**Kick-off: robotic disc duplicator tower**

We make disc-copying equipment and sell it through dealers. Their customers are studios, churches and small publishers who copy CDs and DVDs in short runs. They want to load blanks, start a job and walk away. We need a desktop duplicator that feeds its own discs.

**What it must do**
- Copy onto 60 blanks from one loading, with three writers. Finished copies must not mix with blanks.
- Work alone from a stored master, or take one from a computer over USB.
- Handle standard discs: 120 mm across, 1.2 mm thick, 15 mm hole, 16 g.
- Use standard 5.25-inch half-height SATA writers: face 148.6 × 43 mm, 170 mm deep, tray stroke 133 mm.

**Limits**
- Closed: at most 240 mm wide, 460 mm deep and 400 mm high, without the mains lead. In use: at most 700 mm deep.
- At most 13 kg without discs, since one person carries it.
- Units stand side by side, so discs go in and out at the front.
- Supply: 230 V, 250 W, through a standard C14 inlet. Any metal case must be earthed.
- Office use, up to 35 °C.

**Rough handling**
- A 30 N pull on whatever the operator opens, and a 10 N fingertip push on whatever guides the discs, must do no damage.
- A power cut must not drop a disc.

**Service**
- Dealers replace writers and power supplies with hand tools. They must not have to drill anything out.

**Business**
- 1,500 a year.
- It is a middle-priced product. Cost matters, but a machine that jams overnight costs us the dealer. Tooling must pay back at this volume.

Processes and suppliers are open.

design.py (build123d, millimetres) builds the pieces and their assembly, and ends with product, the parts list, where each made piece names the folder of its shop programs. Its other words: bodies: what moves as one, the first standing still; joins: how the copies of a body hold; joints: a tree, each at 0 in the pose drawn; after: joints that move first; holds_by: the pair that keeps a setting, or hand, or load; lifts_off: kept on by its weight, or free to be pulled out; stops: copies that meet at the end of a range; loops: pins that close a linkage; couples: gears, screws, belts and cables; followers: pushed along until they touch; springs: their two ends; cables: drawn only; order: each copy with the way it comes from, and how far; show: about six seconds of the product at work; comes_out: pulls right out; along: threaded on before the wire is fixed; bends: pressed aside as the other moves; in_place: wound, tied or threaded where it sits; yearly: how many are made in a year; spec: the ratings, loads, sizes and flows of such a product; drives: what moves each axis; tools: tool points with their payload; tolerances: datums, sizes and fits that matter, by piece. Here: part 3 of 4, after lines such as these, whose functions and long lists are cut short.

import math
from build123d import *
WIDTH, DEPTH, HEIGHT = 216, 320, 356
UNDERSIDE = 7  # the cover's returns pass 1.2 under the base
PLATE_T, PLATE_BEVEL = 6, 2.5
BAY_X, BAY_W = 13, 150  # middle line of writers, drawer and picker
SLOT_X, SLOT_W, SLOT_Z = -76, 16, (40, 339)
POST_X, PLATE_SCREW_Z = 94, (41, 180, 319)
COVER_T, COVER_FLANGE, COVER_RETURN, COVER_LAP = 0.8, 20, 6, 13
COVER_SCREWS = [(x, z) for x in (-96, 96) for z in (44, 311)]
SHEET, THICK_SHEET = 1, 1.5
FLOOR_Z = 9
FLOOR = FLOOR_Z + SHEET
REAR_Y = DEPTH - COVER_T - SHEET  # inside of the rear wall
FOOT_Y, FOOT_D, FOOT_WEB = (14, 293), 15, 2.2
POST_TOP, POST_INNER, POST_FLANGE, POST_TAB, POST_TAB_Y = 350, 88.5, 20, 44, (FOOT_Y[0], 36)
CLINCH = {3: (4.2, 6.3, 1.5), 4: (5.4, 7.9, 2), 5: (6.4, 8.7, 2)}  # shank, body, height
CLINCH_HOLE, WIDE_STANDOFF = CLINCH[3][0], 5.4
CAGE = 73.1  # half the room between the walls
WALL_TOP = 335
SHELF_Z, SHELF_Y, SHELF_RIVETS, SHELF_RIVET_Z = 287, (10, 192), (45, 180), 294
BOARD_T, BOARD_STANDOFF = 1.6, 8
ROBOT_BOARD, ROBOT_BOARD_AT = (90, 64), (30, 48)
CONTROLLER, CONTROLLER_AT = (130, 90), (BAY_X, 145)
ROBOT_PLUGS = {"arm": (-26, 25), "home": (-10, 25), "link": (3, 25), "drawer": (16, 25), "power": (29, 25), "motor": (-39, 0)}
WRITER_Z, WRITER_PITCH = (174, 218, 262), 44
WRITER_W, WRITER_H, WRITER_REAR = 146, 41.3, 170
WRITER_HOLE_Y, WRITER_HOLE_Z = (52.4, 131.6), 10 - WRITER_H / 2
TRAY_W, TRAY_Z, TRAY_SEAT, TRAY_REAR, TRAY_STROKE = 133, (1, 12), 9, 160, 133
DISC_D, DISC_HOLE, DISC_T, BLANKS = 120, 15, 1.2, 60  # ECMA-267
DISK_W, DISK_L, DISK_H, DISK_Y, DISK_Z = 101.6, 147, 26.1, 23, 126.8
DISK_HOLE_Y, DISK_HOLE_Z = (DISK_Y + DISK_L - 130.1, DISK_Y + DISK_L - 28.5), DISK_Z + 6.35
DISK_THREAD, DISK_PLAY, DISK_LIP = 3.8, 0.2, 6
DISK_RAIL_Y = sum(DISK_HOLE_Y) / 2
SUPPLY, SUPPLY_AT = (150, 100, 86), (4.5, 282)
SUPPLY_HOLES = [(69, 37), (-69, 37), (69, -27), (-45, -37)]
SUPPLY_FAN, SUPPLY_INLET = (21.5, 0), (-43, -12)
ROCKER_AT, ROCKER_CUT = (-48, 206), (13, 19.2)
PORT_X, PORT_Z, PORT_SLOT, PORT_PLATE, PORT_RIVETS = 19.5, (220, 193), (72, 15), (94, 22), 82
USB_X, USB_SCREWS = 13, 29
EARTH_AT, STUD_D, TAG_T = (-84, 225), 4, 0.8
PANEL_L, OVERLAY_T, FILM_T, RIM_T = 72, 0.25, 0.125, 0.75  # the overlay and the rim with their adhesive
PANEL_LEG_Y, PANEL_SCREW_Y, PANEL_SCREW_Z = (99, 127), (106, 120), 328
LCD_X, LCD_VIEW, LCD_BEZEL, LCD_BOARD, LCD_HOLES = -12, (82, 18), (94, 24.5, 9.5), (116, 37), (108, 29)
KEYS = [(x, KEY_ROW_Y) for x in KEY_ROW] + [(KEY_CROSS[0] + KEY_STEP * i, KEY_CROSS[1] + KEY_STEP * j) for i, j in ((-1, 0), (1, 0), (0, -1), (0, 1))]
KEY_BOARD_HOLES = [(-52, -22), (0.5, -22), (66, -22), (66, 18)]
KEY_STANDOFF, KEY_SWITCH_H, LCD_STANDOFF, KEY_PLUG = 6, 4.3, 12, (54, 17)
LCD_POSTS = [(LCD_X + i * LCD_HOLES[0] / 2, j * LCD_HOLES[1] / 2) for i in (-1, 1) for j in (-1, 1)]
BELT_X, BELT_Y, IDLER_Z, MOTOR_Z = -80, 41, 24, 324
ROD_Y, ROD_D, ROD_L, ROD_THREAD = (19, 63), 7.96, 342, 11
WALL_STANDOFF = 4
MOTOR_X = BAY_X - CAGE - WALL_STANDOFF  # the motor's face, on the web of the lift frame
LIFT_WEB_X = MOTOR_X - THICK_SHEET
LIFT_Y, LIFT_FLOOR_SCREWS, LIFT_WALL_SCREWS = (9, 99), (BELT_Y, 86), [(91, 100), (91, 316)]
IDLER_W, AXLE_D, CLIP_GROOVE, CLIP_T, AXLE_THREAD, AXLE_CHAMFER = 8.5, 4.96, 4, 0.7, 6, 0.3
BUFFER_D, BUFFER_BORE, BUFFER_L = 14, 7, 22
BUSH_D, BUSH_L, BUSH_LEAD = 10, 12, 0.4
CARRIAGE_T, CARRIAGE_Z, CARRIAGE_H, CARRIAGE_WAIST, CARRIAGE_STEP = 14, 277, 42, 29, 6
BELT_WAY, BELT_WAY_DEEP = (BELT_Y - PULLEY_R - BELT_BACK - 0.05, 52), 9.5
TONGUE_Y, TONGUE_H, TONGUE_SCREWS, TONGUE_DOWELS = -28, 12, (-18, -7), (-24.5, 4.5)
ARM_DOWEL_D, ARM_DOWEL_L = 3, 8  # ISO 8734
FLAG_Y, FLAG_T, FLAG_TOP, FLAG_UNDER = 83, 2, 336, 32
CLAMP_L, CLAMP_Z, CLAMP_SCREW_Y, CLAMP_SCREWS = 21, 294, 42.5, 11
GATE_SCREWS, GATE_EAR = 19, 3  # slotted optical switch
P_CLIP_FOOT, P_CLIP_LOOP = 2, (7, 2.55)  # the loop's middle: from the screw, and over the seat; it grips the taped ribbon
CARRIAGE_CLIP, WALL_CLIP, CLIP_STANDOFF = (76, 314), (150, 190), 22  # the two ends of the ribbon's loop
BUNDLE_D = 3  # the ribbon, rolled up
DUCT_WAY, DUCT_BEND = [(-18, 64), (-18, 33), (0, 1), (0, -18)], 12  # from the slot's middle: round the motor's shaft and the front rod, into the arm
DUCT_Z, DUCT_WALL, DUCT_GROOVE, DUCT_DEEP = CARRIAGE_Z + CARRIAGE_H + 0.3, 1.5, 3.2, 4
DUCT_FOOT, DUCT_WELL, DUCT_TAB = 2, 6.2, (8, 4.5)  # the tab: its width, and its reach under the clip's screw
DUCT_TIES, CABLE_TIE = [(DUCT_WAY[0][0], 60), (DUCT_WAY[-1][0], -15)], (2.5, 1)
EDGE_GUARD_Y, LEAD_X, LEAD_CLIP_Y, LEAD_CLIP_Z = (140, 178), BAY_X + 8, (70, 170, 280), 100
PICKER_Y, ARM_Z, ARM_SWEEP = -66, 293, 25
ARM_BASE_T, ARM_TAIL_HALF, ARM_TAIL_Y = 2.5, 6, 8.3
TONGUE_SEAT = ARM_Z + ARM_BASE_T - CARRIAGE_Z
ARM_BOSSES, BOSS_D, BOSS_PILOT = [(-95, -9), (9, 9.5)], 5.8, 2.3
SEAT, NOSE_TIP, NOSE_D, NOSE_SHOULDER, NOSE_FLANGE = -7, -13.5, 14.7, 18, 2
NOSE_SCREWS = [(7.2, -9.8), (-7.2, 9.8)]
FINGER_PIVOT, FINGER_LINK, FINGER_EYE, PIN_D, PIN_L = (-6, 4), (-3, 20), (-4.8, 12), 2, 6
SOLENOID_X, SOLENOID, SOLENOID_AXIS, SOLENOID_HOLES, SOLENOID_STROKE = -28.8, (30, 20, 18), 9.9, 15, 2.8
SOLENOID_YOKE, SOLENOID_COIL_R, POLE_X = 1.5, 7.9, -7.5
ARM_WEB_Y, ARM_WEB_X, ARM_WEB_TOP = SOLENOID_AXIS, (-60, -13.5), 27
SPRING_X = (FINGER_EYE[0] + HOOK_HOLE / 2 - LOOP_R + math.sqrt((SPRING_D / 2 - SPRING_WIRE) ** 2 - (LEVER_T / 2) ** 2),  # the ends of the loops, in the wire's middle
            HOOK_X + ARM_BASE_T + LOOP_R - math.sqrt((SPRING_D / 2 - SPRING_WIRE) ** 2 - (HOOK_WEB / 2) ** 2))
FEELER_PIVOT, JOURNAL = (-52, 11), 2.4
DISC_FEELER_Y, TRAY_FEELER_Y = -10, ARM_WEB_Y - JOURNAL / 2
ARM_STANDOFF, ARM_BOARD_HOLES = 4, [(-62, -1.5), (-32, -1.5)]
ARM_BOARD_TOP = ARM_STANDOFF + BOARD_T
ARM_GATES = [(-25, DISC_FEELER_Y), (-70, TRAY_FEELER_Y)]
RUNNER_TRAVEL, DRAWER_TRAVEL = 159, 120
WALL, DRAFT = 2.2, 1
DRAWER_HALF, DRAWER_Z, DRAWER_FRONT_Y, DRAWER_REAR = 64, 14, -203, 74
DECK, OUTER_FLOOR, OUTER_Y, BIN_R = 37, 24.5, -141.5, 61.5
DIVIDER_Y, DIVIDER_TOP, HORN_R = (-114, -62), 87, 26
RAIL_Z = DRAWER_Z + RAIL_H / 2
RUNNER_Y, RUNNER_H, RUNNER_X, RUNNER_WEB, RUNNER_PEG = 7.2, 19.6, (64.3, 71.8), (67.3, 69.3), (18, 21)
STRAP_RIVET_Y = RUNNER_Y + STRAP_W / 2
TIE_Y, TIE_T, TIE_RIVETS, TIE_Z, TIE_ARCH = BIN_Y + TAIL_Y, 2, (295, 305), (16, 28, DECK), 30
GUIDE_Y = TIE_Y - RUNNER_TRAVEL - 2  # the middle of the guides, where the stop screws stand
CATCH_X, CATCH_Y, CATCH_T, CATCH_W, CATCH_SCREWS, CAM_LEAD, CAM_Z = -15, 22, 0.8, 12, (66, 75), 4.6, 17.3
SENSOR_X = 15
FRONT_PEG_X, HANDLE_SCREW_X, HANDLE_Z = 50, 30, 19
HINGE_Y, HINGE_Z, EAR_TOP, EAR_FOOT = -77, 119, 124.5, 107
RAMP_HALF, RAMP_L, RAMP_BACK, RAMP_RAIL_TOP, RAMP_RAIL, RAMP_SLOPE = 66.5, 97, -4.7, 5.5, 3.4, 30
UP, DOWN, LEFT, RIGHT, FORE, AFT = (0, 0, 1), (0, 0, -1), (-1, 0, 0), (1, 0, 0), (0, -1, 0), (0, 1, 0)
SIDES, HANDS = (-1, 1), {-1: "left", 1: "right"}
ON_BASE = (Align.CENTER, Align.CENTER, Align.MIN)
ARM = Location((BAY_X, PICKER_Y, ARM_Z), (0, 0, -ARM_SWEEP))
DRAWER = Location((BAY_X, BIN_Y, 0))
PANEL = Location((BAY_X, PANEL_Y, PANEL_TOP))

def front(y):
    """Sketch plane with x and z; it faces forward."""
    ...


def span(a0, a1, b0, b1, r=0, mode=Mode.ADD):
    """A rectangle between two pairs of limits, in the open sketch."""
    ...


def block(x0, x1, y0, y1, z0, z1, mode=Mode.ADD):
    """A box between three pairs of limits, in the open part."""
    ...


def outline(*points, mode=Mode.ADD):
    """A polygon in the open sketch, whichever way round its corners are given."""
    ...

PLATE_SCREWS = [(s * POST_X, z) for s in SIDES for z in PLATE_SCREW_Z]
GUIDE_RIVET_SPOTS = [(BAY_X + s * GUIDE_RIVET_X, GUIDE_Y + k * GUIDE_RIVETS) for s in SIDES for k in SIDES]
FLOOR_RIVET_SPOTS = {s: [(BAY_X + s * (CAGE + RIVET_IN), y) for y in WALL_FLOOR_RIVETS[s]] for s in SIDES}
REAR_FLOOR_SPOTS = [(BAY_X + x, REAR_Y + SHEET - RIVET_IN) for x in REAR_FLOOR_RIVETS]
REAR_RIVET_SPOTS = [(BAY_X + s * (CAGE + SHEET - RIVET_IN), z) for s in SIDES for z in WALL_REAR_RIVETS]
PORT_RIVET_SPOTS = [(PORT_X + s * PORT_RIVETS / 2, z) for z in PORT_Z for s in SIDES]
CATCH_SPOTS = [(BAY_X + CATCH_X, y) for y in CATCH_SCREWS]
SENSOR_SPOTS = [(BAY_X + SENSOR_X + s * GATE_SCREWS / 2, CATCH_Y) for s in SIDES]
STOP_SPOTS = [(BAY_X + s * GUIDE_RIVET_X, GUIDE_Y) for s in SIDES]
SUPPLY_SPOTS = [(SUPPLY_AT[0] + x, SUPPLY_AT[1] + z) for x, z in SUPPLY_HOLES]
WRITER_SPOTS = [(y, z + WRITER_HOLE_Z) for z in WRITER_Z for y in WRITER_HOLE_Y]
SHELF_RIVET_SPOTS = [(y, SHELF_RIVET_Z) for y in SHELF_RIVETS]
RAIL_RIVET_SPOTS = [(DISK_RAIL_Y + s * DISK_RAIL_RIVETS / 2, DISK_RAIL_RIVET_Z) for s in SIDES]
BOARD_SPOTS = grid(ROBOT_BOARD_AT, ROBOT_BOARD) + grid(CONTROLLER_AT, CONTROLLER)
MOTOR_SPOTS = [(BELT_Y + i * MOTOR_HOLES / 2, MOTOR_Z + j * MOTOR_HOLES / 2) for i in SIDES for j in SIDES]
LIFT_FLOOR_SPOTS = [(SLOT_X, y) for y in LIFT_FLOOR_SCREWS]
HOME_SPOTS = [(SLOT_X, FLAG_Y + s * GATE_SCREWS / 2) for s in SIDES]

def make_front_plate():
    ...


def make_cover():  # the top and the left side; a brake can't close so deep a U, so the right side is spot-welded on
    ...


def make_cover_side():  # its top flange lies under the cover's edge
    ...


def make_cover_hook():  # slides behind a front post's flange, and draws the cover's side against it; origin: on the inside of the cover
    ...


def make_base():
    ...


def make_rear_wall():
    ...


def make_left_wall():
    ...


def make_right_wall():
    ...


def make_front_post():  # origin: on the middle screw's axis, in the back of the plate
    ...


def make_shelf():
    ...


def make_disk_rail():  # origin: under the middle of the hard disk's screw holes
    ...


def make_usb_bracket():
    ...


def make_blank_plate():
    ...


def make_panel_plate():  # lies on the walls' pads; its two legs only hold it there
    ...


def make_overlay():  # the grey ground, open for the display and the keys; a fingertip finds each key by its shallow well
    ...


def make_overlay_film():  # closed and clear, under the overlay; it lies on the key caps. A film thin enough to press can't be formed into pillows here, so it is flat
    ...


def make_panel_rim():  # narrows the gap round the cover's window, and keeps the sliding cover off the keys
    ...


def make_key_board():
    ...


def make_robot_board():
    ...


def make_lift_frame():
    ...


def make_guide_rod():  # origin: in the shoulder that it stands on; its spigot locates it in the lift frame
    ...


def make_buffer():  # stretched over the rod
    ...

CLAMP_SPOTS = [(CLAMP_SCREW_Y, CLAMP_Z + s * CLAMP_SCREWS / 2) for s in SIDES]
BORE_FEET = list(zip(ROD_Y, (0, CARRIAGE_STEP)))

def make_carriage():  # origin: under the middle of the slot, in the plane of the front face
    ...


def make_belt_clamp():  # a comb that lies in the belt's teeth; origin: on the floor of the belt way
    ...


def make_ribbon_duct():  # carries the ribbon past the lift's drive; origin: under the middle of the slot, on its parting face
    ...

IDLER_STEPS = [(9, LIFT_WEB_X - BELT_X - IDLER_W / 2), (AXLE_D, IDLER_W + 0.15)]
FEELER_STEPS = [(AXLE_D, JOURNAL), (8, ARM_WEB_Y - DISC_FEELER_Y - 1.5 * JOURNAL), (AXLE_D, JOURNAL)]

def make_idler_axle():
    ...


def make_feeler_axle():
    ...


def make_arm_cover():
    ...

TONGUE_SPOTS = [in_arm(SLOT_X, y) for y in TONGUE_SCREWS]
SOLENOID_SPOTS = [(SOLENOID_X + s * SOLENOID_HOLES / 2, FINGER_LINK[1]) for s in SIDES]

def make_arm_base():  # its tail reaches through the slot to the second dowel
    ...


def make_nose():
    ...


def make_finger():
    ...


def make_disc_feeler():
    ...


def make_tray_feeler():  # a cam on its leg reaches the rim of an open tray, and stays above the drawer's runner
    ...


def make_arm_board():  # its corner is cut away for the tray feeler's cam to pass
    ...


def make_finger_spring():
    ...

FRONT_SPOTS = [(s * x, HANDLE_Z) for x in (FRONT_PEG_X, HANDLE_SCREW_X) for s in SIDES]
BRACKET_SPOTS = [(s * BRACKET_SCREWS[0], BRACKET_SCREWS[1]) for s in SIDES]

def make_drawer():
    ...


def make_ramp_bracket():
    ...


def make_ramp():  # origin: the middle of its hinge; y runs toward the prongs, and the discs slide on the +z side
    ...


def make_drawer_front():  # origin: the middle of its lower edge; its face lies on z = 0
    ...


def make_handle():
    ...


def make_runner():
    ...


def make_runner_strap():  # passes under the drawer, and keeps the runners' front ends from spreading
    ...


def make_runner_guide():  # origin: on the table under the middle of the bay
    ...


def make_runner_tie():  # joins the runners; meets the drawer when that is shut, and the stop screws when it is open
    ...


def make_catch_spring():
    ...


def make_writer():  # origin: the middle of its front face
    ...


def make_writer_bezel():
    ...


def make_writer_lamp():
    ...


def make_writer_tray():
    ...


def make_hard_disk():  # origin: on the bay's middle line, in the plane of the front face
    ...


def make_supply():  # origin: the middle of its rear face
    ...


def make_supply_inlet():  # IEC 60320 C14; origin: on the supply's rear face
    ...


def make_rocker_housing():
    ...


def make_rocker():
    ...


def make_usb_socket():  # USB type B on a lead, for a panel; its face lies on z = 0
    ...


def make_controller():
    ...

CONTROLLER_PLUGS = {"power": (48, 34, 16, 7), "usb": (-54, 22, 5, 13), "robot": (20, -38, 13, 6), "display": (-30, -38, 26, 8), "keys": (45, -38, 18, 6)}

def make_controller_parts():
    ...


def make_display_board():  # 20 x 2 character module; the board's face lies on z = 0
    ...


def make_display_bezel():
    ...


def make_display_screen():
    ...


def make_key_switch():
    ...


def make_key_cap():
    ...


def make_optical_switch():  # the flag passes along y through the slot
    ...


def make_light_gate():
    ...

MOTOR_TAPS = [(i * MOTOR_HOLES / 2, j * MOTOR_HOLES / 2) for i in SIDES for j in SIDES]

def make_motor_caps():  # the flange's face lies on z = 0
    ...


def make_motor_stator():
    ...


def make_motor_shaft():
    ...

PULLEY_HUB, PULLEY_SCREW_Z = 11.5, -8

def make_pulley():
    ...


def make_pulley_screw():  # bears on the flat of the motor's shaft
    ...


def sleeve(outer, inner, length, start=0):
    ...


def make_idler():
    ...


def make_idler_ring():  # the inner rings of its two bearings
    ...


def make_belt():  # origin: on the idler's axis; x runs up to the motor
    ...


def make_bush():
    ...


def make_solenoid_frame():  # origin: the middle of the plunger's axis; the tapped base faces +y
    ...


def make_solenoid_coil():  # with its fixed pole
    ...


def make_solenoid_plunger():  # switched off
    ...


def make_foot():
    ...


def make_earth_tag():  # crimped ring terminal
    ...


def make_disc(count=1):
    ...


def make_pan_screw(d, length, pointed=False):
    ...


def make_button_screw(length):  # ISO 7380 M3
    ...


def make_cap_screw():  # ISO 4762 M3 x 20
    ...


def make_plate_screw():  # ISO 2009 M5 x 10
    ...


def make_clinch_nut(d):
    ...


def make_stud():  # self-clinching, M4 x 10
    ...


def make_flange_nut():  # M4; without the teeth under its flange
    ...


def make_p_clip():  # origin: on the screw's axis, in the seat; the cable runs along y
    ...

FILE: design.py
def make_cable_tie():  # drawn tight round the duct and the ribbon, its tail cut off; origin: on the duct's underside
    (wide, t), half, notch = CABLE_TIE, DUCT_GROOVE / 2 + DUCT_WALL, DUCT_WALL + BUNDLE_D / 2
    with BuildPart() as tie:
        with BuildSketch(front(0)) as loop:
            outline(*[(s * x, z) for s in SIDES for x, z in [(half, 0), (half, notch), (0.7, DUCT_WALL + BUNDLE_D + 0.1)][::s]])
            inside = loop.sketch
            offset(amount=t)
            span(-2.1, 2.1, -4, 0)
            add(inside, mode=Mode.SUBTRACT)
        extrude(amount=wide / 2, both=True)
        block(-2.1, 2.1, -2.3, 2.3, -4, -0.2)
    return tie.part


def make_lead_clip():  # the lead runs along y
    with BuildPart() as clip:
        Box(10, 10, 3.6, align=ON_BASE)
        block(-1.1, 1.1, -5, 5, 0, 2.7, Mode.SUBTRACT)
    return clip.part


def make_edge_guard():  # origin: on the sheet's edge, in the plane of the front face
    with BuildPart() as guard:
        block(-1.5 * SHEET, 1.5 * SHEET, *EDGE_GUARD_Y, -4, 1)
        fillet(guard.edges().filter_by(Axis.Y).group_by(Axis.Z)[-1], 1)
        block(-SHEET / 2, SHEET / 2, *EDGE_GUARD_Y, -4, 0, Mode.SUBTRACT)
    return guard.part


def make_tubular_rivet(grip):  # as set
    with BuildPart() as rivet:
        with BuildSketch(Plane.XZ):
            outline((0, 0.9), (2.2, 0.9), (2.75, 0.5), (2.75, 0), (1.6, 0), (1.6, -grip), (2.4, -grip), (2.3, -grip - 0.8), (1.4, -grip - 0.8), (1.1, -grip + 0.5), (0, -grip + 0.5))
        revolve(axis=Axis.Z)
    return rivet.part


def make_rivet(grip):  # as set, with the stump of its mandrel
    with BuildPart() as rivet:
        with BuildSketch(Plane.XZ):
            outline((0, 0.4), (1, 0.4), (1, 1.3), (2.2, 1.05), (3.35, 0.45), (3.35, 0), (1.6, 0), (1.6, -grip), (2.2, -grip - 0.1), (2.3, -grip - 1.3), (1.7, -grip - 3.2), (1, -grip - 4.4), (0, -grip - 4.4))
        revolve(axis=Axis.Z)
    return rivet.part


def make_pin(d, length):  # a dowel, or a DIN 1472 pin without its three grooves
    with BuildPart() as pin:
        Cylinder(d / 2, length, align=ON_BASE)
        chamfer(pin.edges().filter_by(GeomType.CIRCLE), d / 10)
    return pin.part


def make_clip():  # DIN 6799, 4
    with BuildPart() as clip:
        with BuildSketch():
            Circle(4.5)
            Circle(CLIP_GROOVE / 2, mode=Mode.SUBTRACT)
            outline((0, -1.65), (5, -2.4), (5, 2.4), (0, 1.65), mode=Mode.SUBTRACT)
        extrude(amount=CLIP_T)
    return clip.part


# ---------------------------------------------------------------- Where the fasteners sit
def seat(point, way, x_dir=None):
    """A place whose z axis looks that way."""
    return Plane(point, x_dir=x_dir, z_dir=way).location


def on_level(z, way, points, frame=Location()):
    return [frame * seat((x, y, z), way) for x, y in points]


def on_side(x, way, points):
    return [seat((x, y, z), way) for y, z in points]


def on_front(y, way, points, frame=Location()):
    return [frame * seat((x, y, z), way) for x, z in points]


POST_SPOTS = [(s * POST_X, y) for s in SIDES for y in POST_TAB_Y]
FOOT_SPOTS = [(s * POST_X, y) for y in FOOT_Y for s in SIDES]
PANEL_SPOTS = [(y, PANEL_SCREW_Z) for y in PANEL_SCREW_Y]
BOARD_Z, REAR_FACE, WALL_OUT = SHELF_Z + BOARD_STANDOFF, REAR_Y + SHEET, CAGE + SHEET
LIFT_FLOOR = FLOOR + THICK_SHEET
FRONT_INSIDE = DRAWER_FRONT_Y + WALL + 0.05
USB_AT = (PORT_X + USB_X, PORT_Z[0])
RIBBON_CLIPS = [seat((BAY_X - CAGE - CLIP_STANDOFF, *WALL_CLIP), LEFT, AFT), seat((SLOT_X - CARRIAGE_T / 2 - DUCT_FOOT, *CARRIAGE_CLIP), LEFT, AFT)]
LOCKED, BUTTON = "Screw M3 x 5, nylon patch", "Button screw, nylon patch"  # the patch locks the thread, and harms no plastic
FASTENERS = {
    LOCKED: {
        "motor": on_side(LIFT_WEB_X, LEFT, MOTOR_SPOTS),
        "lift floor": on_level(FLOOR_Z, DOWN, LIFT_FLOOR_SPOTS),
        "lift wall": on_side(LIFT_WEB_X, LEFT, LIFT_WALL_SCREWS),
        "catch": on_level(FLOOR + CATCH_T, UP, CATCH_SPOTS),
        "clamp": on_side(SLOT_X - CARRIAGE_T / 2 + BELT_WAY_DEEP - SHEET, LEFT, CLAMP_SPOTS),
        "nose": on_level(-NOSE_FLANGE, DOWN, NOSE_SCREWS, ARM),
        "arm board": on_level(ARM_BOARD_TOP, UP, ARM_BOARD_HOLES, ARM)},
    "Screw M3 x 6": {
        "feet": on_level(FLOOR_Z - FOOT_WEB, DOWN, FOOT_SPOTS),
        "post floor": on_level(FLOOR_Z, DOWN, POST_SPOTS[1::2]),
        "left post": on_level(POST_TOP + THICK_SHEET, UP, POST_SPOTS[:2]),
        "right post": on_level(POST_TOP + SHEET, UP, POST_SPOTS[2:]),
        "left writers": on_side(BAY_X - WALL_OUT, LEFT, WRITER_SPOTS),
        "right writers": on_side(BAY_X + WALL_OUT, RIGHT, WRITER_SPOTS),
        "boards": on_level(BOARD_Z + BOARD_T, UP, BOARD_SPOTS),
        "key board": on_level(-KEY_STANDOFF - BOARD_T, DOWN, KEY_BOARD_HOLES, PANEL),
        "display": on_level(-LCD_STANDOFF - BOARD_T, DOWN, LCD_POSTS, PANEL),
        "left panel": on_side(BAY_X - WALL_OUT - SHEET, LEFT, PANEL_SPOTS),
        "right panel": on_side(BAY_X + WALL_OUT + SHEET, RIGHT, PANEL_SPOTS),
        "usb": on_front(REAR_FACE + SHEET, AFT, [(USB_AT[0] + s * USB_SCREWS / 2, USB_AT[1]) for s in SIDES]),
        "sensor": on_level(FLOOR + GATE_EAR, UP, SENSOR_SPOTS)},
    BUTTON: {
        "cover": on_front(DEPTH, AFT, COVER_SCREWS),
        "home": on_level(POST_TOP - GATE_EAR, DOWN, HOME_SPOTS),
        "idler": on_side(MOTOR_X, RIGHT, [(BELT_Y, IDLER_Z)]),
        "wall clip": [RIBBON_CLIPS[0] * Pos(0, 0, P_CLIP_FOOT)],
        "duct": on_level(CARRIAGE_Z + TONGUE_SEAT + TONGUE_H + DUCT_FOOT, UP, [(SLOT_X, TONGUE_SCREWS[1])]),
        "tongue": on_level(0, DOWN, TONGUE_SPOTS, ARM),
        "feelers": on_front(ARM_WEB_Y + ARM_BASE_T, AFT, [FEELER_PIVOT], ARM)},
    "Disk screw": {
        "left": on_side(BAY_X - DISK_W / 2 - DISK_PLAY - SHEET, LEFT, [(y, DISK_HOLE_Z) for y in DISK_HOLE_Y]),
        "right": on_side(BAY_X + DISK_W / 2 + DISK_PLAY + SHEET, RIGHT, [(y, DISK_HOLE_Z) for y in DISK_HOLE_Y])},
    "Tapping screw": {
        "arm cover": on_level(0, DOWN, ARM_BOSSES, ARM),
        "bracket": on_level(DIVIDER_TOP - WALL, DOWN, BRACKET_SPOTS, DRAWER)},
    "Rivet": {
        "guides": on_level(FLOOR_Z, DOWN, GUIDE_RIVET_SPOTS),
        **{f"{hand} floor": on_level(FLOOR_Z, DOWN, FLOOR_RIVET_SPOTS[s]) for s, hand in HANDS.items()},
        "rear floor": on_level(FLOOR_Z, DOWN, REAR_FLOOR_SPOTS),
        "rear": on_front(REAR_FACE, AFT, REAR_RIVET_SPOTS),
        "ports": on_front(REAR_FACE + SHEET, AFT, PORT_RIVET_SPOTS),
        **{f"{hand} rail": on_side(BAY_X + s * WALL_OUT, (s, 0, 0), RAIL_RIVET_SPOTS) for s, hand in HANDS.items()},
        **{f"{hand} shelf": on_side(BAY_X + s * WALL_OUT, (s, 0, 0), SHELF_RIVET_SPOTS) for s, hand in HANDS.items()}},
    "Tie rivet": {
        "left": on_side(BAY_X - RUNNER_WEB[1], LEFT, [(y, RAIL_Z) for y in TIE_RIVETS]),
        "right": on_side(BAY_X + RUNNER_WEB[1], RIGHT, [(y, RAIL_Z) for y in TIE_RIVETS])},
    "Clinch nut M3": {
        "rear feet": on_level(FLOOR, UP, FOOT_SPOTS[2:]),
        "floor": on_level(FLOOR_Z, DOWN, CATCH_SPOTS + SENSOR_SPOTS),
        "left foot": on_level(FLOOR + SHEET, UP, POST_SPOTS[:2]),
        "left head": on_level(POST_TOP - SHEET, DOWN, POST_SPOTS[:2]),
        "right foot": on_level(FLOOR + SHEET, UP, POST_SPOTS[2:]),
        "right head": on_level(POST_TOP - SHEET, DOWN, POST_SPOTS[2:]),
        "lift": on_level(LIFT_FLOOR, UP, LIFT_FLOOR_SPOTS) + on_level(POST_TOP + THICK_SHEET, UP, HOME_SPOTS),
        "rear wall": on_front(REAR_Y, FORE, COVER_SCREWS),
        "left wall": on_side(BAY_X - CAGE, RIGHT, PANEL_SPOTS),
        "right wall": on_side(BAY_X + CAGE, LEFT, PANEL_SPOTS)},
    "Clinch nut M5": {
        "left": on_front(PLATE_T + SHEET, AFT, PLATE_SCREWS[:3]),
        "right": on_front(PLATE_T + SHEET, AFT, PLATE_SCREWS[3:])},
}


def places(name):
    return [place for group in FASTENERS[name].values() for place in group]


def named(name, *groups):
    """The copies of a fastener that belong to these groups."""
    keys = [key for key, group in FASTENERS[name].items() for _ in group]
    return [f"{name}-{n}" for n, key in enumerate(keys, 1) if key in groups]


def copies(name, count):
    return [f"{name}-{n}" for n in range(1, count + 1)]


WRITERS = [Pos(BAY_X, 0, z) for z in WRITER_Z]
KEY_PLACES = [PANEL * Pos(x, y, -KEY_STANDOFF) for x, y in KEYS]
DISPLAY = PANEL * Pos(LCD_X, 0, -LCD_STANDOFF)
MOTOR = seat((MOTOR_X, BELT_Y, MOTOR_Z), LEFT, UP)
PULLEY = seat((BELT_X, BELT_Y, MOTOR_Z), LEFT, UP)
IDLER = seat((BELT_X, BELT_Y, IDLER_Z), LEFT, UP)
IDLER_AXLE = seat((LIFT_WEB_X, BELT_Y, IDLER_Z), LEFT, UP)
FEELER_AXLE = ARM * seat((FEELER_PIVOT[0], ARM_WEB_Y, FEELER_PIVOT[1]), FORE, DOWN)
PICKER_SOLENOID = ARM * Pos(SOLENOID_X, 0, FINGER_LINK[1])
ROCKER = seat((ROCKER_AT[0], REAR_FACE, ROCKER_AT[1]), AFT, LEFT)

EARTH = seat((EARTH_AT[0], REAR_Y, EARTH_AT[1]), FORE, RIGHT)
RAMP = DRAWER * Pos(0, HINGE_Y, HINGE_Z) * Rot(180, 0, 0)
STACK_TOP = DECK + BLANKS * DISC_T

if __name__ == "__main__":
    post, disk_rail, guide, runner, rod, buffer, bush = make_front_post(), make_disk_rail(), make_runner_guide(), make_runner(), make_guide_rod(), make_buffer(), make_bush()
    writer, bezel, lamp, tray = make_writer(), make_writer_bezel(), make_writer_lamp(), make_writer_tray()
    key_switch, key_cap, optical_switch, light_gate = make_key_switch(), make_key_cap(), make_optical_switch(), make_light_gate()
    cover_hook, foot, clip, pin, dowel = make_cover_hook(), make_foot(), make_clip(), make_pin(PIN_D, PIN_L), make_pin(ARM_DOWEL_D, ARM_DOWEL_L)
    plate_screw, button_screw, solenoid_screw, tapping_screw = make_plate_screw(), make_button_screw(6), make_button_screw(4), make_pan_screw(2.9, 9.5, True)
    screw = {size: make_pan_screw(*size) for size in [(3, 5), (3, 6), (3.5, 4), (3.5, 6), (4, 10), (4, 16)]}
    cap_screw, p_clip, cable_tie, lead_clip = make_cap_screw(), make_p_clip(), make_cable_tie(), make_lead_clip()
    clinch_nut = {d: make_clinch_nut(d) for d in CLINCH}
    standoff = {length: sleeve(CLINCH_HOLE, 3, length) for length in (ARM_STANDOFF, KEY_STANDOFF, BOARD_STANDOFF, LCD_STANDOFF, CLIP_STANDOFF)}
    wide_standoff = sleeve(WIDE_STANDOFF, 3, WALL_STANDOFF)
    rivet, tie_rivet = make_rivet(2 * SHEET), make_rivet(RUNNER_WEB[1] - RUNNER_WEB[0] + TIE_T)
    strap_rivet = make_tubular_rivet(RUNNER_WEB[1] - RUNNER_WEB[0] + SHEET)
    assembly = Compound(children=[
        Location() * make_base(),  # Base-1
        Location() * make_front_plate(),  # Front plate-1
        Location() * make_cover(),  # Cover-1
        Location() * make_cover_side(),  # Cover side-1
        *[Location((s * (WIDTH / 2 - COVER_T), 0, PLATE_SCREW_Z[1]), (0, 90 - 90 * s, 0)) * cover_hook for s in SIDES],  # Cover hook
        Location() * make_rear_wall(),  # Rear wall-1
        Location() * make_left_wall(),  # Left wall-1
        Location() * make_right_wall(),  # Right wall-1
        Location() * make_shelf(),  # Shelf-1
        *[Location((s * POST_X, PLATE_T, PLATE_SCREW_Z[1]), (0, 90 - 90 * s, 0)) * post for s in SIDES],  # Front post
        *[Location((BAY_X, DISK_RAIL_Y, 0), (0, 0, 90 - 90 * s)) * disk_rail for s in SIDES],  # Disk rail
        *[Location((BAY_X, GUIDE_Y, 0), (0, 0, 90 - 90 * s)) * guide for s in SIDES],  # Runner guide
        Pos(BAY_X + CATCH_X, 0, 0) * make_catch_spring(),  # Catch spring-1
        seat((PORT_X, REAR_FACE + SHEET, PORT_Z[0]), FORE, RIGHT) * make_usb_bracket(),  # USB bracket-1
        seat((PORT_X, REAR_FACE + SHEET, PORT_Z[1]), FORE, RIGHT) * make_blank_plate(),  # Blank plate-1
        *[Pos(x, y, FLOOR_Z) * foot for x, y in FOOT_SPOTS],  # Foot
        *[place * writer for place in WRITERS],  # Writer
        *[place * bezel for place in WRITERS],  # Writer bezel
        *[place * lamp for place in WRITERS],  # Writer lamp
        *[place * tray for place in WRITERS],  # Writer tray
        Pos(BAY_X, 0, 0) * make_hard_disk(),  # Hard disk-1
        Pos(SUPPLY_AT[0], REAR_Y, SUPPLY_AT[1]) * make_supply(),  # Power supply-1
        seat((SUPPLY_AT[0] + SUPPLY_INLET[0], REAR_Y, SUPPLY_AT[1] + SUPPLY_INLET[1]), AFT, LEFT) * make_supply_inlet(),  # Mains inlet-1
        ROCKER * make_rocker_housing(),  # Power switch-1
        ROCKER * make_rocker(),  # Power switch rocker-1
        seat((USB_AT[0], REAR_FACE, USB_AT[1]), AFT, LEFT) * make_usb_socket(),  # USB socket-1
        EARTH * Pos(0, 0, -SHEET) * make_stud(),  # Earth stud-1
        EARTH * make_earth_tag(),  # Earth tag-1
        EARTH * Pos(0, 0, TAG_T) * make_flange_nut(),  # Earth nut-1
        Pos(*CONTROLLER_AT, BOARD_Z) * make_controller(),  # Controller board-1
        Pos(*CONTROLLER_AT, BOARD_Z) * make_controller_parts(),  # Controller parts-1
        Pos(*ROBOT_BOARD_AT, BOARD_Z) * make_robot_board(),  # Robot board-1
        PANEL * make_panel_plate(),  # Panel plate-1
        PANEL * Pos(0, 0, FILM_T) * make_overlay(),  # Overlay-1
        PANEL * make_overlay_film(),  # Overlay film-1
        PANEL * Pos(0, 0, OVERLAY_T + FILM_T) * make_panel_rim(),  # Panel rim-1
        PANEL * Pos(0, 0, -KEY_STANDOFF - BOARD_T) * make_key_board(),  # Key board-1
        *[place * key_switch for place in KEY_PLACES],  # Key switch
        *[place * key_cap for place in KEY_PLACES],  # Key cap
        DISPLAY * make_display_board(),  # Display board-1
        DISPLAY * make_display_bezel(),  # Display bezel-1
        DISPLAY * make_display_screen(),  # Display screen-1
        Location() * make_lift_frame(),  # Lift frame-1
        *[Pos(SLOT_X, y, LIFT_FLOOR) * rod for y in ROD_Y],  # Guide rod
        *[Pos(SLOT_X, ROD_Y[1], z) * buffer for z in (LIFT_FLOOR, POST_TOP - BUFFER_L)],  # Buffer
        MOTOR * make_motor_caps(),  # Motor end caps-1
        MOTOR * make_motor_stator(),  # Motor stator-1
        MOTOR * make_motor_shaft(),  # Motor shaft-1
        PULLEY * make_pulley(),  # Pulley-1
        PULLEY * make_pulley_screw(),  # Pulley set screw-1
        IDLER_AXLE * make_idler_axle(),  # Idler axle-1
        IDLER * make_idler(),  # Idler-1
        IDLER * make_idler_ring(),  # Idler bearing-1
        IDLER * make_belt(),  # Belt-1
        *[place * Pos(0, 0, sum(length for _, length in steps)) * clip for place, steps in ((IDLER_AXLE, IDLER_STEPS), (FEELER_AXLE, FEELER_STEPS))],  # E-clip
        seat((SLOT_X, FLAG_Y, POST_TOP), DOWN, AFT) * optical_switch,  # Optical switch-1
        Pos(BAY_X + SENSOR_X, CATCH_Y, FLOOR) * optical_switch,  # Optical switch-2
        Pos(SLOT_X, 0, CARRIAGE_Z) * make_carriage(),  # Carriage-1
        *[Pos(SLOT_X, y, CARRIAGE_Z + z) * bush for y, z in (*BORE_FEET, (ROD_Y[0], CARRIAGE_H - BUSH_L))],  # Bush
        *[Pos(SLOT_X, y, ARM_Z) * dowel for y in TONGUE_DOWELS],  # Arm dowel
        Pos(SLOT_X - CARRIAGE_T / 2 + BELT_WAY_DEEP, 0, CLAMP_Z) * make_belt_clamp(),  # Belt clamp-1
        Pos(SLOT_X, 0, DUCT_Z) * make_ribbon_duct(),  # Ribbon duct-1
        ARM * make_arm_base(),  # Arm base-1
        ARM * make_arm_cover(),  # Arm cover-1
        ARM * make_nose(),  # Nose-1
        ARM * make_finger(),  # Finger-1
        *[place * pin for place in on_front(-PIN_L / 2, AFT, [FINGER_PIVOT, FINGER_LINK], ARM)],  # Finger pin
        ARM * seat((SPRING_X[0], 0, FINGER_EYE[1]), RIGHT, AFT) * make_finger_spring(),  # Finger spring-1
        PICKER_SOLENOID * make_solenoid_frame(),  # Solenoid frame-1
        PICKER_SOLENOID * make_solenoid_coil(),  # Solenoid coil-1
        PICKER_SOLENOID * make_solenoid_plunger(),  # Solenoid plunger-1
        *[place * solenoid_screw for place in on_front(ARM_WEB_Y + ARM_BASE_T, AFT, SOLENOID_SPOTS, ARM)],  # Solenoid screw, nylon patch
        FEELER_AXLE * make_feeler_axle(),  # Feeler axle-1
        ARM * Pos(0, DISC_FEELER_Y, 0) * make_disc_feeler(),  # Disc feeler-1
        ARM * Pos(0, TRAY_FEELER_Y, 0) * make_tray_feeler(),  # Tray feeler-1
        ARM * Pos(0, 0, ARM_STANDOFF) * make_arm_board(),  # Arm board-1
        *[ARM * Pos(x, y, ARM_BOARD_TOP) * light_gate for x, y in ARM_GATES],  # Light gate
        *[Location((BAY_X, 0, RAIL_Z), (0, 90 - 90 * s, 0)) * runner for s in SIDES],  # Runner
        Pos(BAY_X, 0, 0) * make_runner_tie(),  # Runner tie-1
        Pos(BAY_X, 0, 0) * make_runner_strap(),  # Runner strap-1
        DRAWER * make_drawer(),  # Drawer-1
        DRAWER * make_ramp_bracket(),  # Ramp bracket-1
        RAMP * make_ramp(),  # Ramp-1
        seat((BAY_X, 0, UNDERSIDE), FORE, RIGHT) * make_drawer_front(),  # Drawer front-1
        seat((BAY_X, 0, HANDLE_Z), LEFT, FORE) * make_handle(),  # Handle-1
        DRAWER * Pos(0, 0, DECK) * make_disc(BLANKS - 1),  # Stack of blanks-1
        DRAWER * Pos(0, 0, STACK_TOP - DISC_T) * make_disc(),  # Disc-1
        *[place * plate_screw for place in on_front(0, FORE, PLATE_SCREWS)],  # Plate screw
        *[place * screw[3, 5] for place in places(LOCKED)],  # Screw M3 x 5, nylon patch
        *[place * screw[3, 6] for place in places("Screw M3 x 6")],  # Screw M3 x 6
        *[place * cap_screw for place in on_front(FRONT_INSIDE, AFT, FRONT_SPOTS[2:], DRAWER)],  # Handle screw, nylon patch
        *[place * screw[4, 10] for place in on_level(FLOOR, DOWN, [(SLOT_X, y) for y in ROD_Y])],  # Rod screw, nylon patch
        *[place * screw[4, 16] for place in on_level(FLOOR_Z, DOWN, STOP_SPOTS)],  # Stop screw
        *[place * button_screw for place in places(BUTTON)],  # Button screw, nylon patch
        *[place * screw[3.5, 6] for place in on_front(REAR_FACE, AFT, SUPPLY_SPOTS)],  # Supply screw
        *[place * screw[3.5, 4] for place in places("Disk screw")],  # Disk screw
        *[place * tapping_screw for place in places("Tapping screw")],  # Tapping screw
        *[place * rivet for place in places("Rivet")],  # Rivet
        *[place * tie_rivet for place in places("Tie rivet")],  # Tie rivet
        *[seat((BAY_X + s * RUNNER_WEB[0], STRAP_RIVET_Y, RAIL_Z), (-s, 0, 0)) * strap_rivet for s in SIDES],  # Strap rivet
        *[place * clinch_nut[3] for place in places("Clinch nut M3")],  # Clinch nut M3
        *[place * clinch_nut[4] for place in on_level(FLOOR + SHEET, UP, STOP_SPOTS)],  # Clinch nut M4
        *[place * clinch_nut[5] for place in places("Clinch nut M5")],  # Clinch nut M5
        *[place * wide_standoff for place in on_side(BAY_X - CAGE, LEFT, LIFT_WALL_SCREWS)],  # Wide standoff
        *[place * standoff[ARM_STANDOFF] for place in on_level(0, UP, ARM_BOARD_HOLES, ARM)],  # Standoff 4
        *[place * standoff[KEY_STANDOFF] for place in on_level(0, DOWN, KEY_BOARD_HOLES, PANEL)],  # Standoff 6
        *[place * standoff[BOARD_STANDOFF] for place in on_level(SHELF_Z, UP, BOARD_SPOTS)],  # Standoff 8
        *[place * standoff[LCD_STANDOFF] for place in on_level(0, DOWN, LCD_POSTS, PANEL)],  # Standoff 12
        seat((BAY_X - CAGE, *WALL_CLIP), LEFT) * standoff[CLIP_STANDOFF],  # Standoff 22-1
        *[place * p_clip for place in RIBBON_CLIPS],  # P-clip
        RIBBON_CLIPS[1] * Pos(0, 0, P_CLIP_FOOT) * make_button_screw(8),  # Clip screw, nylon patch-1
        *[Pos(SLOT_X + x, y, DUCT_Z) * cable_tie for x, y in DUCT_TIES],  # Cable tie
        *[place * lead_clip for place in [*(Pos(LEAD_X, y, FLOOR) for y in LEAD_CLIP_Y), seat((LEAD_X, REAR_Y, LEAD_CLIP_Z), FORE, RIGHT)]],  # Lead clip
        Pos(BAY_X - CAGE - SHEET / 2, 0, WALL_TOP) * make_edge_guard(),  # Edge guard-1
    ])


# ---------------------------------------------------------------- Product
def spot(frame, *point):
    """A point of a frame, in the product."""
    return [round(v, 3) for v in (frame * Pos(*point)).position]


def heading(frame, *way):
    return [round(v, 5) for v in (frame * Pos(*way)).position - frame.position]


def made(name, material, finish, **more):
    return {name: {"folder": name.lower().replace(" ", "_"), "material": material, "finish": finish, **more}}


def bought(name, sold_as, material, finish, grams, **more):
    return {name: {"bought": sold_as, "material": material, "finish": finish, "grams": grams, **more}}


def tapped(d, pitch, starts, way, depth):
    return [{"male": False, "d": d, "pitch": pitch, "from": list(p), "to": [a + depth * w for a, w in zip(p, way)]} for p in starts]


def male(d, pitch, start, end):
    return [{"male": True, "d": d, "pitch": pitch, "from": list(start), "to": list(end)}]


def put(names, way=UP, travel=25):
    return {"put": [names] if isinstance(names, str) else names, "from": list(way), "travel": travel}


def led(names, *path):
    """A step along several straight moves, given from the piece's place outward."""
    return {"put": [names] if isinstance(names, str) else names, "path": [list(move) for move in path]}


def swung(name, at, axis, angle, way, travel):
    """A step that ends with a turn; it is given from the piece's place outward."""
    return {**put(name, way, travel), "turn": {"at": at, "axis": list(axis), "angle": angle}}


def group(name, first, *steps):
    return {"group": name, "steps": [{"put": [first] if isinstance(first, str) else first}, *steps]}


def cable(d, colour, *points):
    """Points are x, y, z and a heading, and lie on the frame unless a body is named after them."""
    return {"d": d, "finish": f"{colour} plastic", "through": [[p[4] if len(p) > 4 else "frame", [round(v, 2) for v in p[:3]], list(p[3])] for p in points]}


def ribbon(cores, across, *points, rolled=()):
    """A flat cable of 1 mm cores side by side; across is the way of its width at the first point, and turns with the cable. At the points in rolled it is taped to a round bundle."""
    widths = [Vector(across)]
    for a, b in zip(points, points[1:]):
        turn = Vector(a[3]).cross(Vector(b[3]))
        widths.append(widths[-1].rotate(Axis((0, 0, 0), turn), Vector(a[3]).get_angle(Vector(b[3]))) if turn.length > 1e-6 else widths[-1])

    def core(k, point, width):
        aside = width * (k - (cores - 1) / 2)
        if point in rolled:
            aside = width.rotate(Axis((0, 0, 0), point[3]), 360 * (k + 0.5) / cores + 90) * ((BUNDLE_D - 1) / 2)
        return (*(Vector(point[:3]) + aside), *point[3:])

    return [cable(1, "grey" if k else "red", *[core(k, p, width) for p, width in zip(points, widths)]) for k in range(cores)]


def in_clip(n, height):
    """A point on the axis of a P-clip's loop."""
    x, y, z = spot(RIBBON_CLIPS[n], P_CLIP_LOOP[0], 0, P_CLIP_LOOP[1])
    return x, y, z + height


def in_duct():
    """The points of the ribbon in its duct: at both ends, and where each bend begins and ends."""
    way = FilletPolyline(*DUCT_WAY, radius=DUCT_BEND).wire().order_edges()
    return [(SLOT_X + p.X, p.Y, DUCT_Z + DUCT_WALL + BUNDLE_D / 2 + 0.05, tuple(round(v, 4) for v in ahead), "arm") for p, ahead in [(way[0] @ 0, way[0] % 0), *((e @ 1, e % 1) for e in way)]]


def robot_plug(name):
    return ROBOT_BOARD_AT[0] + ROBOT_PLUGS[name][0], ROBOT_BOARD_AT[1] + ROBOT_PLUGS[name][1], BOARD_Z + BOARD_T + 7


def controller_plug(name):
    return CONTROLLER_AT[0] + CONTROLLER_PLUGS[name][0], CONTROLLER_AT[1] + CONTROLLER_PLUGS[name][1], BOARD_Z + BOARD_T + 8


GALVANISED, ZINC, BLACK_ZINC, BLACK, SILVER = "galvanised steel DX51D", "zinc steel", "blackened steel", "#151516 plastic", "#e6e6e4 paint"
WRITER = "DVD writer, 5.25 inch half height, SATA, 5 V 1.6 A and 12 V 1.4 A, with motor tray"
ATX = "ATX PS3 power supply 90-240 V 250 W, with fan, fuse and C14 inlet"
STEPPER = "stepper motor NEMA 17, 42 x 34, 1.8 degrees, 0.28 N m, 0.84 A a phase, driven from 12 V at 0.5 A"
PULL_SOLENOID = "open-frame pull solenoid 12 V 10 W at 25% duty, 30 x 20 x 18, 7 mm plunger with a 45 degree cone, 5 N at 3.3 mm"
DUPLICATOR = "SATA duplicator controller, 1 to 3 with hard disk and USB, 5 V 3 W"
LCD = "LCD module 20 x 2 characters, blue backlight, 5 V"
KEY = "tact switch 6 x 6, 1.6 N, 12 V 50 mA, with round cap, 6 high"
SWITCH = "rocker switch 13 x 19 snap-in, on-off, 250 V 6 A"
TIMING_PULLEY = "timing pulley GT2, 20 teeth, 5 bore, with set screw"
TIMING_IDLER = "idler pulley GT2, 20 teeth, on two ball bearings, 5 bore"
ARM_X, ARM_Y = heading(ARM, 1, 0, 0), heading(ARM, 0, 1, 0)
ARM_BACK, ARM_FORE = heading(ARM, -1, 0, 0), heading(ARM, 0, -1, 0)
OPEN = {"runners": RUNNER_TRAVEL, "drawer": DRAWER_TRAVEL}
GRIP = 1.75
FEELER_LIFTED = 4.2  # the disc feeler, on a gripped disc
RAMP_WORKING, RAMP_RAISED = 180 - RAMP_SLOPE, 95
PICK = STACK_TOP - (ARM_Z + SEAT)  # the lift, with the nose in the top blank
UNDER_RAMP, PAST_RAMP = 123 - STACK_TOP, 183 - STACK_TOP  # that blank's rise, until it meets the ramp and until it has passed it
LAY = WRITER_Z[-1] + TRAY_SEAT + DISC_T - (ARM_Z + SEAT)  # and with that blank in the top tray
OUTLET_Y, DRIVE_SOCKET_Y = REAR_Y - SUPPLY[1], WRITER_REAR - 5
THROUGH_CLIP, RIBBON_ROLL = (-5, 5), 18  # the ribbon is flat again so far from a clip
AT_WALL = [(*in_clip(0, -z), DOWN) for z in THROUGH_CLIP]
ON_CARRIAGE = [*[(*in_clip(1, z), UP, "arm") for z in THROUGH_CLIP], (SLOT_X - 15, CARRIAGE_CLIP[0], DUCT_Z + 7, (-0.5, -0.866, 0), "arm"), *in_duct(), (SLOT_X + 6, -29, DUCT_Z + 2, (0.68, -0.68, -0.27), "arm")]
DRIVE_SOCKET_Z = [DISK_Z + 5] + [z - 12.5 for z in WRITER_Z]


def writer_copies(n):
    return [f"{name}-{n}" for name in ("Writer", "Writer bezel", "Writer lamp", "Writer tray")]


def pressed(nuts, sheet):
    return [[nut, sheet, "press"] for nut in nuts]


product = {
    "name": "Robotic disc duplicator tower, three writers, 60 discs",
    "yearly": 1500,
    "pieces": {
        **made("Base", "steel DC01", BLACK_ZINC),
        # Earth contacts, masked before powder coating: the front plate's back where it meets the posts, and the inside of the cover's rear flange round its four screws
        **made("Front plate", "aluminium 6061-T6", SILVER),
        **made("Cover", "steel DC01", SILVER),
        **made("Cover side", "steel DC01", SILVER),
        **made("Cover hook", "steel DC01", SILVER),
        **made("Rear wall", "steel DC01", BLACK_ZINC),
        **made("Left wall", "steel DC01", BLACK_ZINC),
        **made("Right wall", "steel DC01", BLACK_ZINC),
        **made("Shelf", GALVANISED, ZINC),
        **made("Front post", "steel DC01", BLACK_ZINC),
        **made("Disk rail", "steel DC01", BLACK_ZINC),
        **made("Runner guide", "steel DC01", BLACK_ZINC),
        **made("Catch spring", "stainless spring steel 301", "stainless steel", flexible=True),
        **made("USB bracket", GALVANISED, ZINC),
        **made("Blank plate", GALVANISED, ZINC),
        **made("Panel plate", GALVANISED, ZINC),
        **made("Overlay", "PET", "#c9cbd0 plastic"),
        **made("Overlay film", "PC", "clear"),
        **made("Panel rim", "PET", BLACK),
        **made("Key board", "FR4", "green"),
        **made("Robot board", "FR4", "green"),
        **made("Arm board", "FR4", "green"),
        **made("Lift frame", "steel DC01", BLACK_ZINC),
        **made("Guide rod", "stainless steel 303", "stainless steel"),
        **made("Buffer", "rubber", "black rubber"),
        **made("Idler axle", "stainless steel 303", "stainless steel"),
        **made("Carriage", "aluminium 6061-T6", "aluminium"),
        **made("Belt clamp", "structural steel S355", ZINC),
        **made("Ribbon duct", "ABS", BLACK),
        **made("Arm base", "structural steel S355", ZINC),
        **made("Arm cover", "ABS", BLACK),
        **made("Nose", "acetal (POM)", BLACK),
        **made("Finger", "acetal (POM)", BLACK),
        **made("Finger spring", "stainless steel 304", "stainless steel"),
        **made("Feeler axle", "stainless steel 303", "stainless steel"),
        **made("Disc feeler", "acetal (POM)", BLACK),
        **made("Tray feeler", "acetal (POM)", "#bdbdb8 plastic"),
        **made("Runner", "PA6-GF30", BLACK),
        **made("Runner tie", "steel DC01", BLACK_ZINC),
        **made("Runner strap", "steel DC01", BLACK_ZINC),
        **made("Drawer", "ABS", BLACK),
        **made("Ramp bracket", "ABS", BLACK),
        **made("Ramp", "ABS", BLACK),
        **made("Drawer front", "ABS", "#1d1d1e plastic"),
        **made("Handle", "aluminium 6063-T6", "aluminium"),
        **bought("Writer", WRITER, "mild steel", ZINC, 620, threads=[t for s in SIDES for t in tapped(3, 0.5, [(s * WRITER_W / 2, y, WRITER_HOLE_Z) for y in WRITER_HOLE_Y], (-s, 0, 0), 6)]),
        **bought("Writer bezel", WRITER, "ABS", "#28282a plastic", 15),
        **bought("Writer lamp", WRITER, "PC", "#8fe035 plastic", 0.1),
        **bought("Writer tray", WRITER, "ABS", "#28282a plastic", 65),
        **bought("Hard disk", "hard disk 3.5 inch, SATA, 500 GB, 5 V and 12 V 6 W", "aluminium", "aluminium", 450,
                 threads=[t for s in SIDES for t in tapped(3.5, 0.794, [(s * DISK_W / 2, y, DISK_HOLE_Z) for y in DISK_HOLE_Y], (-s, 0, 0), DISK_THREAD)]),
        **bought("Power supply", ATX, "mild steel", ZINC, 1050, threads=tapped(3.5, 0.794, [(x, 0, z) for x, z in SUPPLY_HOLES], FORE, 7)),
        **bought("Mains inlet", ATX, "PA6", BLACK, 10),
        **bought("Power switch", SWITCH, "PA6", BLACK, 3),
        **bought("Power switch rocker", SWITCH, "PA6", BLACK, 1),
        **bought("USB socket", "USB 2.0 type B panel socket on a lead", "PVC", BLACK, 12, threads=tapped(3, 0.5, [(s * USB_SCREWS / 2, 0, 0) for s in SIDES], DOWN, 6)),
        **bought("Earth tag", "ring terminal M4, 1.5 mm2", "copper", "tin", 1),
        **bought("Controller board", DUPLICATOR, "FR4", "green", 40),
        **bought("Controller parts", DUPLICATOR, "PA6", BLACK, 35),
        **bought("Key switch", KEY, "PA6", BLACK, 0.3),
        **bought("Key cap", KEY, "ABS", "#f5a01e plastic", 0.15),
        **bought("Display board", LCD, "FR4", "green", 15),
        **bought("Display bezel", LCD, "mild steel", "blackened steel", 8),
        **bought("Display screen", LCD, "glass", "#4a8cf0 plastic", 25),
        **bought("Motor end caps", STEPPER, "aluminium", "aluminium", 53, threads=tapped(3, 0.5, [(x, y, 0) for x, y in MOTOR_TAPS], DOWN, 4.5)),
        **bought("Motor stator", STEPPER, "electrical steel", "blackened steel", 163),
        **bought("Motor shaft", STEPPER, "stainless steel", "stainless steel", 4),
        **bought("Pulley", TIMING_PULLEY, "aluminium", "aluminium", 5.5, threads=tapped(3, 0.5, [(8, 0, PULLEY_SCREW_Z)], LEFT, 5.5)),
        **bought("Pulley set screw", TIMING_PULLEY, "steel", "blackened steel", 0.2, threads=male(3, 0.5, (7, 0, PULLEY_SCREW_Z), (2, 0, PULLEY_SCREW_Z))),
        **bought("Idler", TIMING_IDLER, "aluminium", "aluminium", 4),
        **bought("Idler bearing", TIMING_IDLER, "bearing steel", "steel", 1.3),
        **bought("Belt", "timing belt round-tooth 2 mm, 6 wide, endless, 640 long, 320 teeth", "rubber", "black rubber", 4.7, flexible=True),
        **bought("Optical switch", "slotted optical switch, 5 mm gap, with leads, 5 V 20 mA", "PC", BLACK, 2),
        **bought("Light gate", "photo-interrupter GP1S094, 3 mm gap, 5 V 10 mA", "PPS", BLACK, 0.1),
        **bought("Bush", "wrapped composite bush 8 x 10 x 12", "mild steel strip with sintered bronze and PTFE lining", "tin-plated steel", 2.54),
        **bought("Solenoid frame", PULL_SOLENOID, "mild steel", ZINC, 14, threads=tapped(3, 0.5, [(s * SOLENOID_HOLES / 2, SOLENOID_AXIS, 0) for s in SIDES], FORE, SOLENOID_YOKE)),
        **bought("Solenoid coil", PULL_SOLENOID, "copper", "#2a52a8 plastic", 24),
        **bought("Solenoid plunger", PULL_SOLENOID, "mild steel", "steel", 8),
        **bought("Wide standoff", "self-clinching standoff M3 x 4, through thread, 5.4 barrel", "steel", ZINC, 0.5, threads=tapped(3, 0.5, [(0, 0, 0)], UP, WALL_STANDOFF)),
        **bought("Foot", "screw-on foot 15 x 9, for M3", "PVC", "#c8c8c4 plastic", 1.5),
        **bought("Stack of blanks", "59 blank discs, 120 mm", "PC", "#e9e9ec plastic", 944, prop=True),
        **bought("Disc", "blank disc, 120 mm", "PC", "#e9e9ec plastic", 16, prop=True),
        **bought("Plate screw", "slotted countersunk screw ISO 2009 M5 x 10", "stainless steel", "stainless steel", 1.9, threads=male(5, 0.8, (0, 0, -2.7), (0, 0, -10))),
        **bought("Supply screw", "pan head screw 6-32 UNC x 6", "steel", ZINC, 0.9, threads=male(3.5, 0.794, (0, 0, 0), (0, 0, -6))),
        **bought("Disk screw", "pan head screw 6-32 UNC x 4", "steel", ZINC, 0.8, threads=male(3.5, 0.794, (0, 0, 0), (0, 0, -4))),  # SFF-8301 lets a screw in by 3.56 at most
        **bought("Earth nut", "serrated flange nut M4, class 8, zinc plated", "steel", ZINC, 1.46, threads=tapped(4, 0.7, [(0, 0, 0)], UP, 4.6)),
        **bought("Finger pin", "grooved pin 2 x 6, half-length taper grooves, DIN 1472", "steel", "steel", 0.15),
        **bought("Arm dowel", "hardened dowel pin 3 m6 x 8, steel, ISO 8734", "steel", "steel", 0.44),
        **bought("Strap rivet", "semi-tubular rivet 3.2 x 5, flat head", "mild steel", ZINC, 0.4, set=True),
        **bought("P-clip", "nylon cable clamp for a 3 mm bundle, one M3 screw", "PA6", BLACK, 0.3),
        **bought("Cable tie", "nylon cable tie 2.5 x 100", "PA6", BLACK, 0.15),
        **bought("Lead clip", "self-adhesive clip 10 x 10 for a 2 mm lead", "PA6", BLACK, 0.3),
        **bought("Edge guard", "adhesive-lined grommet strip for 1 mm sheet, 38 long", "PA6", BLACK, 0.4),
        **bought("Rivet", "steel blind rivet 3.2 x 6, dome, zinc steel, grip 0.5 to 3", "mild steel", ZINC, 0.6, set=True),
        **bought("Tie rivet", "steel blind rivet 3.2 x 8, dome head, grip 3 to 5", "mild steel", ZINC, 0.7, set=True),
        **{name: {"bought": size} for name, size in {
            LOCKED: "ISO7045 M3x5", "Screw M3 x 6": "ISO7045 M3x6", "Handle screw, nylon patch": "ISO4762 M3x20", "Rod screw, nylon patch": "ISO7045 M4x10", "Stop screw": "ISO7045 M4x16",
            BUTTON: "ISO7380 M3x6", "Clip screw, nylon patch": "ISO7380 M3x8", "Solenoid screw, nylon patch": "ISO7380 M3x4", "Tapping screw": "TAPPING 2.9x9.5",
            "Clinch nut M3": "CLINCH M3", "Clinch nut M4": "CLINCH M4", "Clinch nut M5": "CLINCH M5",
            "Standoff 4": "STANDOFF M3x4", "Standoff 6": "STANDOFF M3x6", "Standoff 8": "STANDOFF M3x8", "Standoff 12": "STANDOFF M3x12", "Standoff 22": "STANDOFF M3x22",
            "Earth stud": "STUD M4x10", "E-clip": "DIN6799 4"}.items()},
    },
    "bodies": {
        "frame": ["Base-1"],
        "arm": ["Carriage-1", *copies("Bush", 3), "Belt clamp-1", "Arm base-1", "Arm cover-1", "Nose-1", "Finger pin-1", "Finger spring-1", "Solenoid frame-1", "Solenoid coil-1", *copies("Arm dowel", 2),
                "Feeler axle-1", "E-clip-2", "Arm board-1", *copies("Light gate", 2), *named(LOCKED, "clamp", "nose", "arm board"), "P-clip-2",
                "Clip screw, nylon patch-1", "Ribbon duct-1", *copies("Cable tie", 2), *named(BUTTON, "duct", "tongue", "feelers"),
                *copies("Solenoid screw, nylon patch", 2), *named("Tapping screw", "arm cover"), *copies("Standoff 4", 2)],
        "rotor": ["Motor shaft-1", "Pulley-1", "Pulley set screw-1"],
        "idler": ["Idler-1"],
        "plunger": ["Solenoid plunger-1", "Finger pin-2"],
        "finger": ["Finger-1"],
        "disc feeler": ["Disc feeler-1"],
        "tray feeler": ["Tray feeler-1"],
        **{f"tray {n}": [f"Writer tray-{n}"] for n in (1, 2, 3)},
        "runners": [*copies("Runner", 2), "Runner tie-1", *copies("Tie rivet", 4), "Runner strap-1", *copies("Strap rivet", 2)],
        "drawer": ["Drawer-1", "Ramp bracket-1", "Drawer front-1", "Handle-1", *copies("Handle screw, nylon patch", 2), *named("Tapping screw", "bracket"), "Stack of blanks-1"],
        "ramp": ["Ramp-1"],
        "disc": ["Disc-1"],
    },

    "joins": [
        # Nuts, standoffs and the stud are self-clinching: the sheet flows into a groove under their heads, which isn't drawn
        *pressed(named("Clinch nut M3", "rear feet", "floor"), "Base-1"),
        *[[f"Clinch nut M4-{n}", f"Runner guide-{n}", "press"] for n in (1, 2)],
        *pressed(named("Clinch nut M3", "left foot", "left head") + named("Clinch nut M5", "left"), "Front post-1"),
        *pressed(named("Clinch nut M3", "right foot", "right head") + named("Clinch nut M5", "right"), "Front post-2"),
        *pressed(named("Clinch nut M3", "rear wall") + ["Earth stud-1"], "Rear wall-1"),
        *pressed(named("Clinch nut M3", "left wall") + copies("Wide standoff", 2) + ["Standoff 22-1"], "Left wall-1"),
        *pressed(named("Clinch nut M3", "lift"), "Lift frame-1"),
        *pressed(named("Clinch nut M3", "right wall"), "Right wall-1"),
        *pressed(copies("Standoff 8", 8), "Shelf-1"),
        *pressed(copies("Standoff 6", 4) + copies("Standoff 12", 4), "Panel plate-1"),
        *pressed(copies("Standoff 4", 2), "Arm base-1"),
        *pressed(copies("Bush", 3) + copies("Arm dowel", 2), "Carriage-1"),
        *pressed(copies("Buffer", 2), "Guide rod-2"),
        ["Finger pin-1", "Nose-1", "press"],
        ["Finger pin-2", "Solenoid plunger-1", "press"],
        *[[strip, sheet, "weld"] for strip, sheet in (("Cover side-1", "Cover-1"), ("Cover hook-1", "Cover-1"), ("Cover hook-2", "Cover side-1"))],  # spot welds along the laps
        # The rivets are upset over the steel; their heads bear on the runners
        *[[rivet, sheet, "stake"] for n, hand in ((1, "left"), (2, "right")) for rivet in named("Tie rivet", hand) for sheet in (f"Runner-{n}", "Runner tie-1")],
        *[[f"Strap rivet-{n}", sheet, "stake"] for n in (1, 2) for sheet in (f"Runner-{n}", "Runner strap-1")],
        *[[layer, under, "glue"] for layer, under in (("Overlay film-1", "Panel plate-1"), ("Overlay-1", "Overlay film-1"), ("Panel rim-1", "Overlay-1"))],
        *[[clip, sheet, "glue"] for clip, sheet in zip(copies("Lead clip", 4), ["Base-1"] * 3 + ["Rear wall-1"])],
        ["Edge guard-1", "Left wall-1", "glue"],
        *[[tie, "Ribbon duct-1", "tie"] for tie in copies("Cable tie", 2)],
        ["Power switch-1", "Rear wall-1", "snap"],
        *[[switch, "Key board-1", "solder"] for switch in copies("Key switch", len(KEYS))],
        *[[gate, "Arm board-1", "solder"] for gate in copies("Light gate", 2)],
        ["Stack of blanks-1", "Drawer-1", "rests"],
    ],
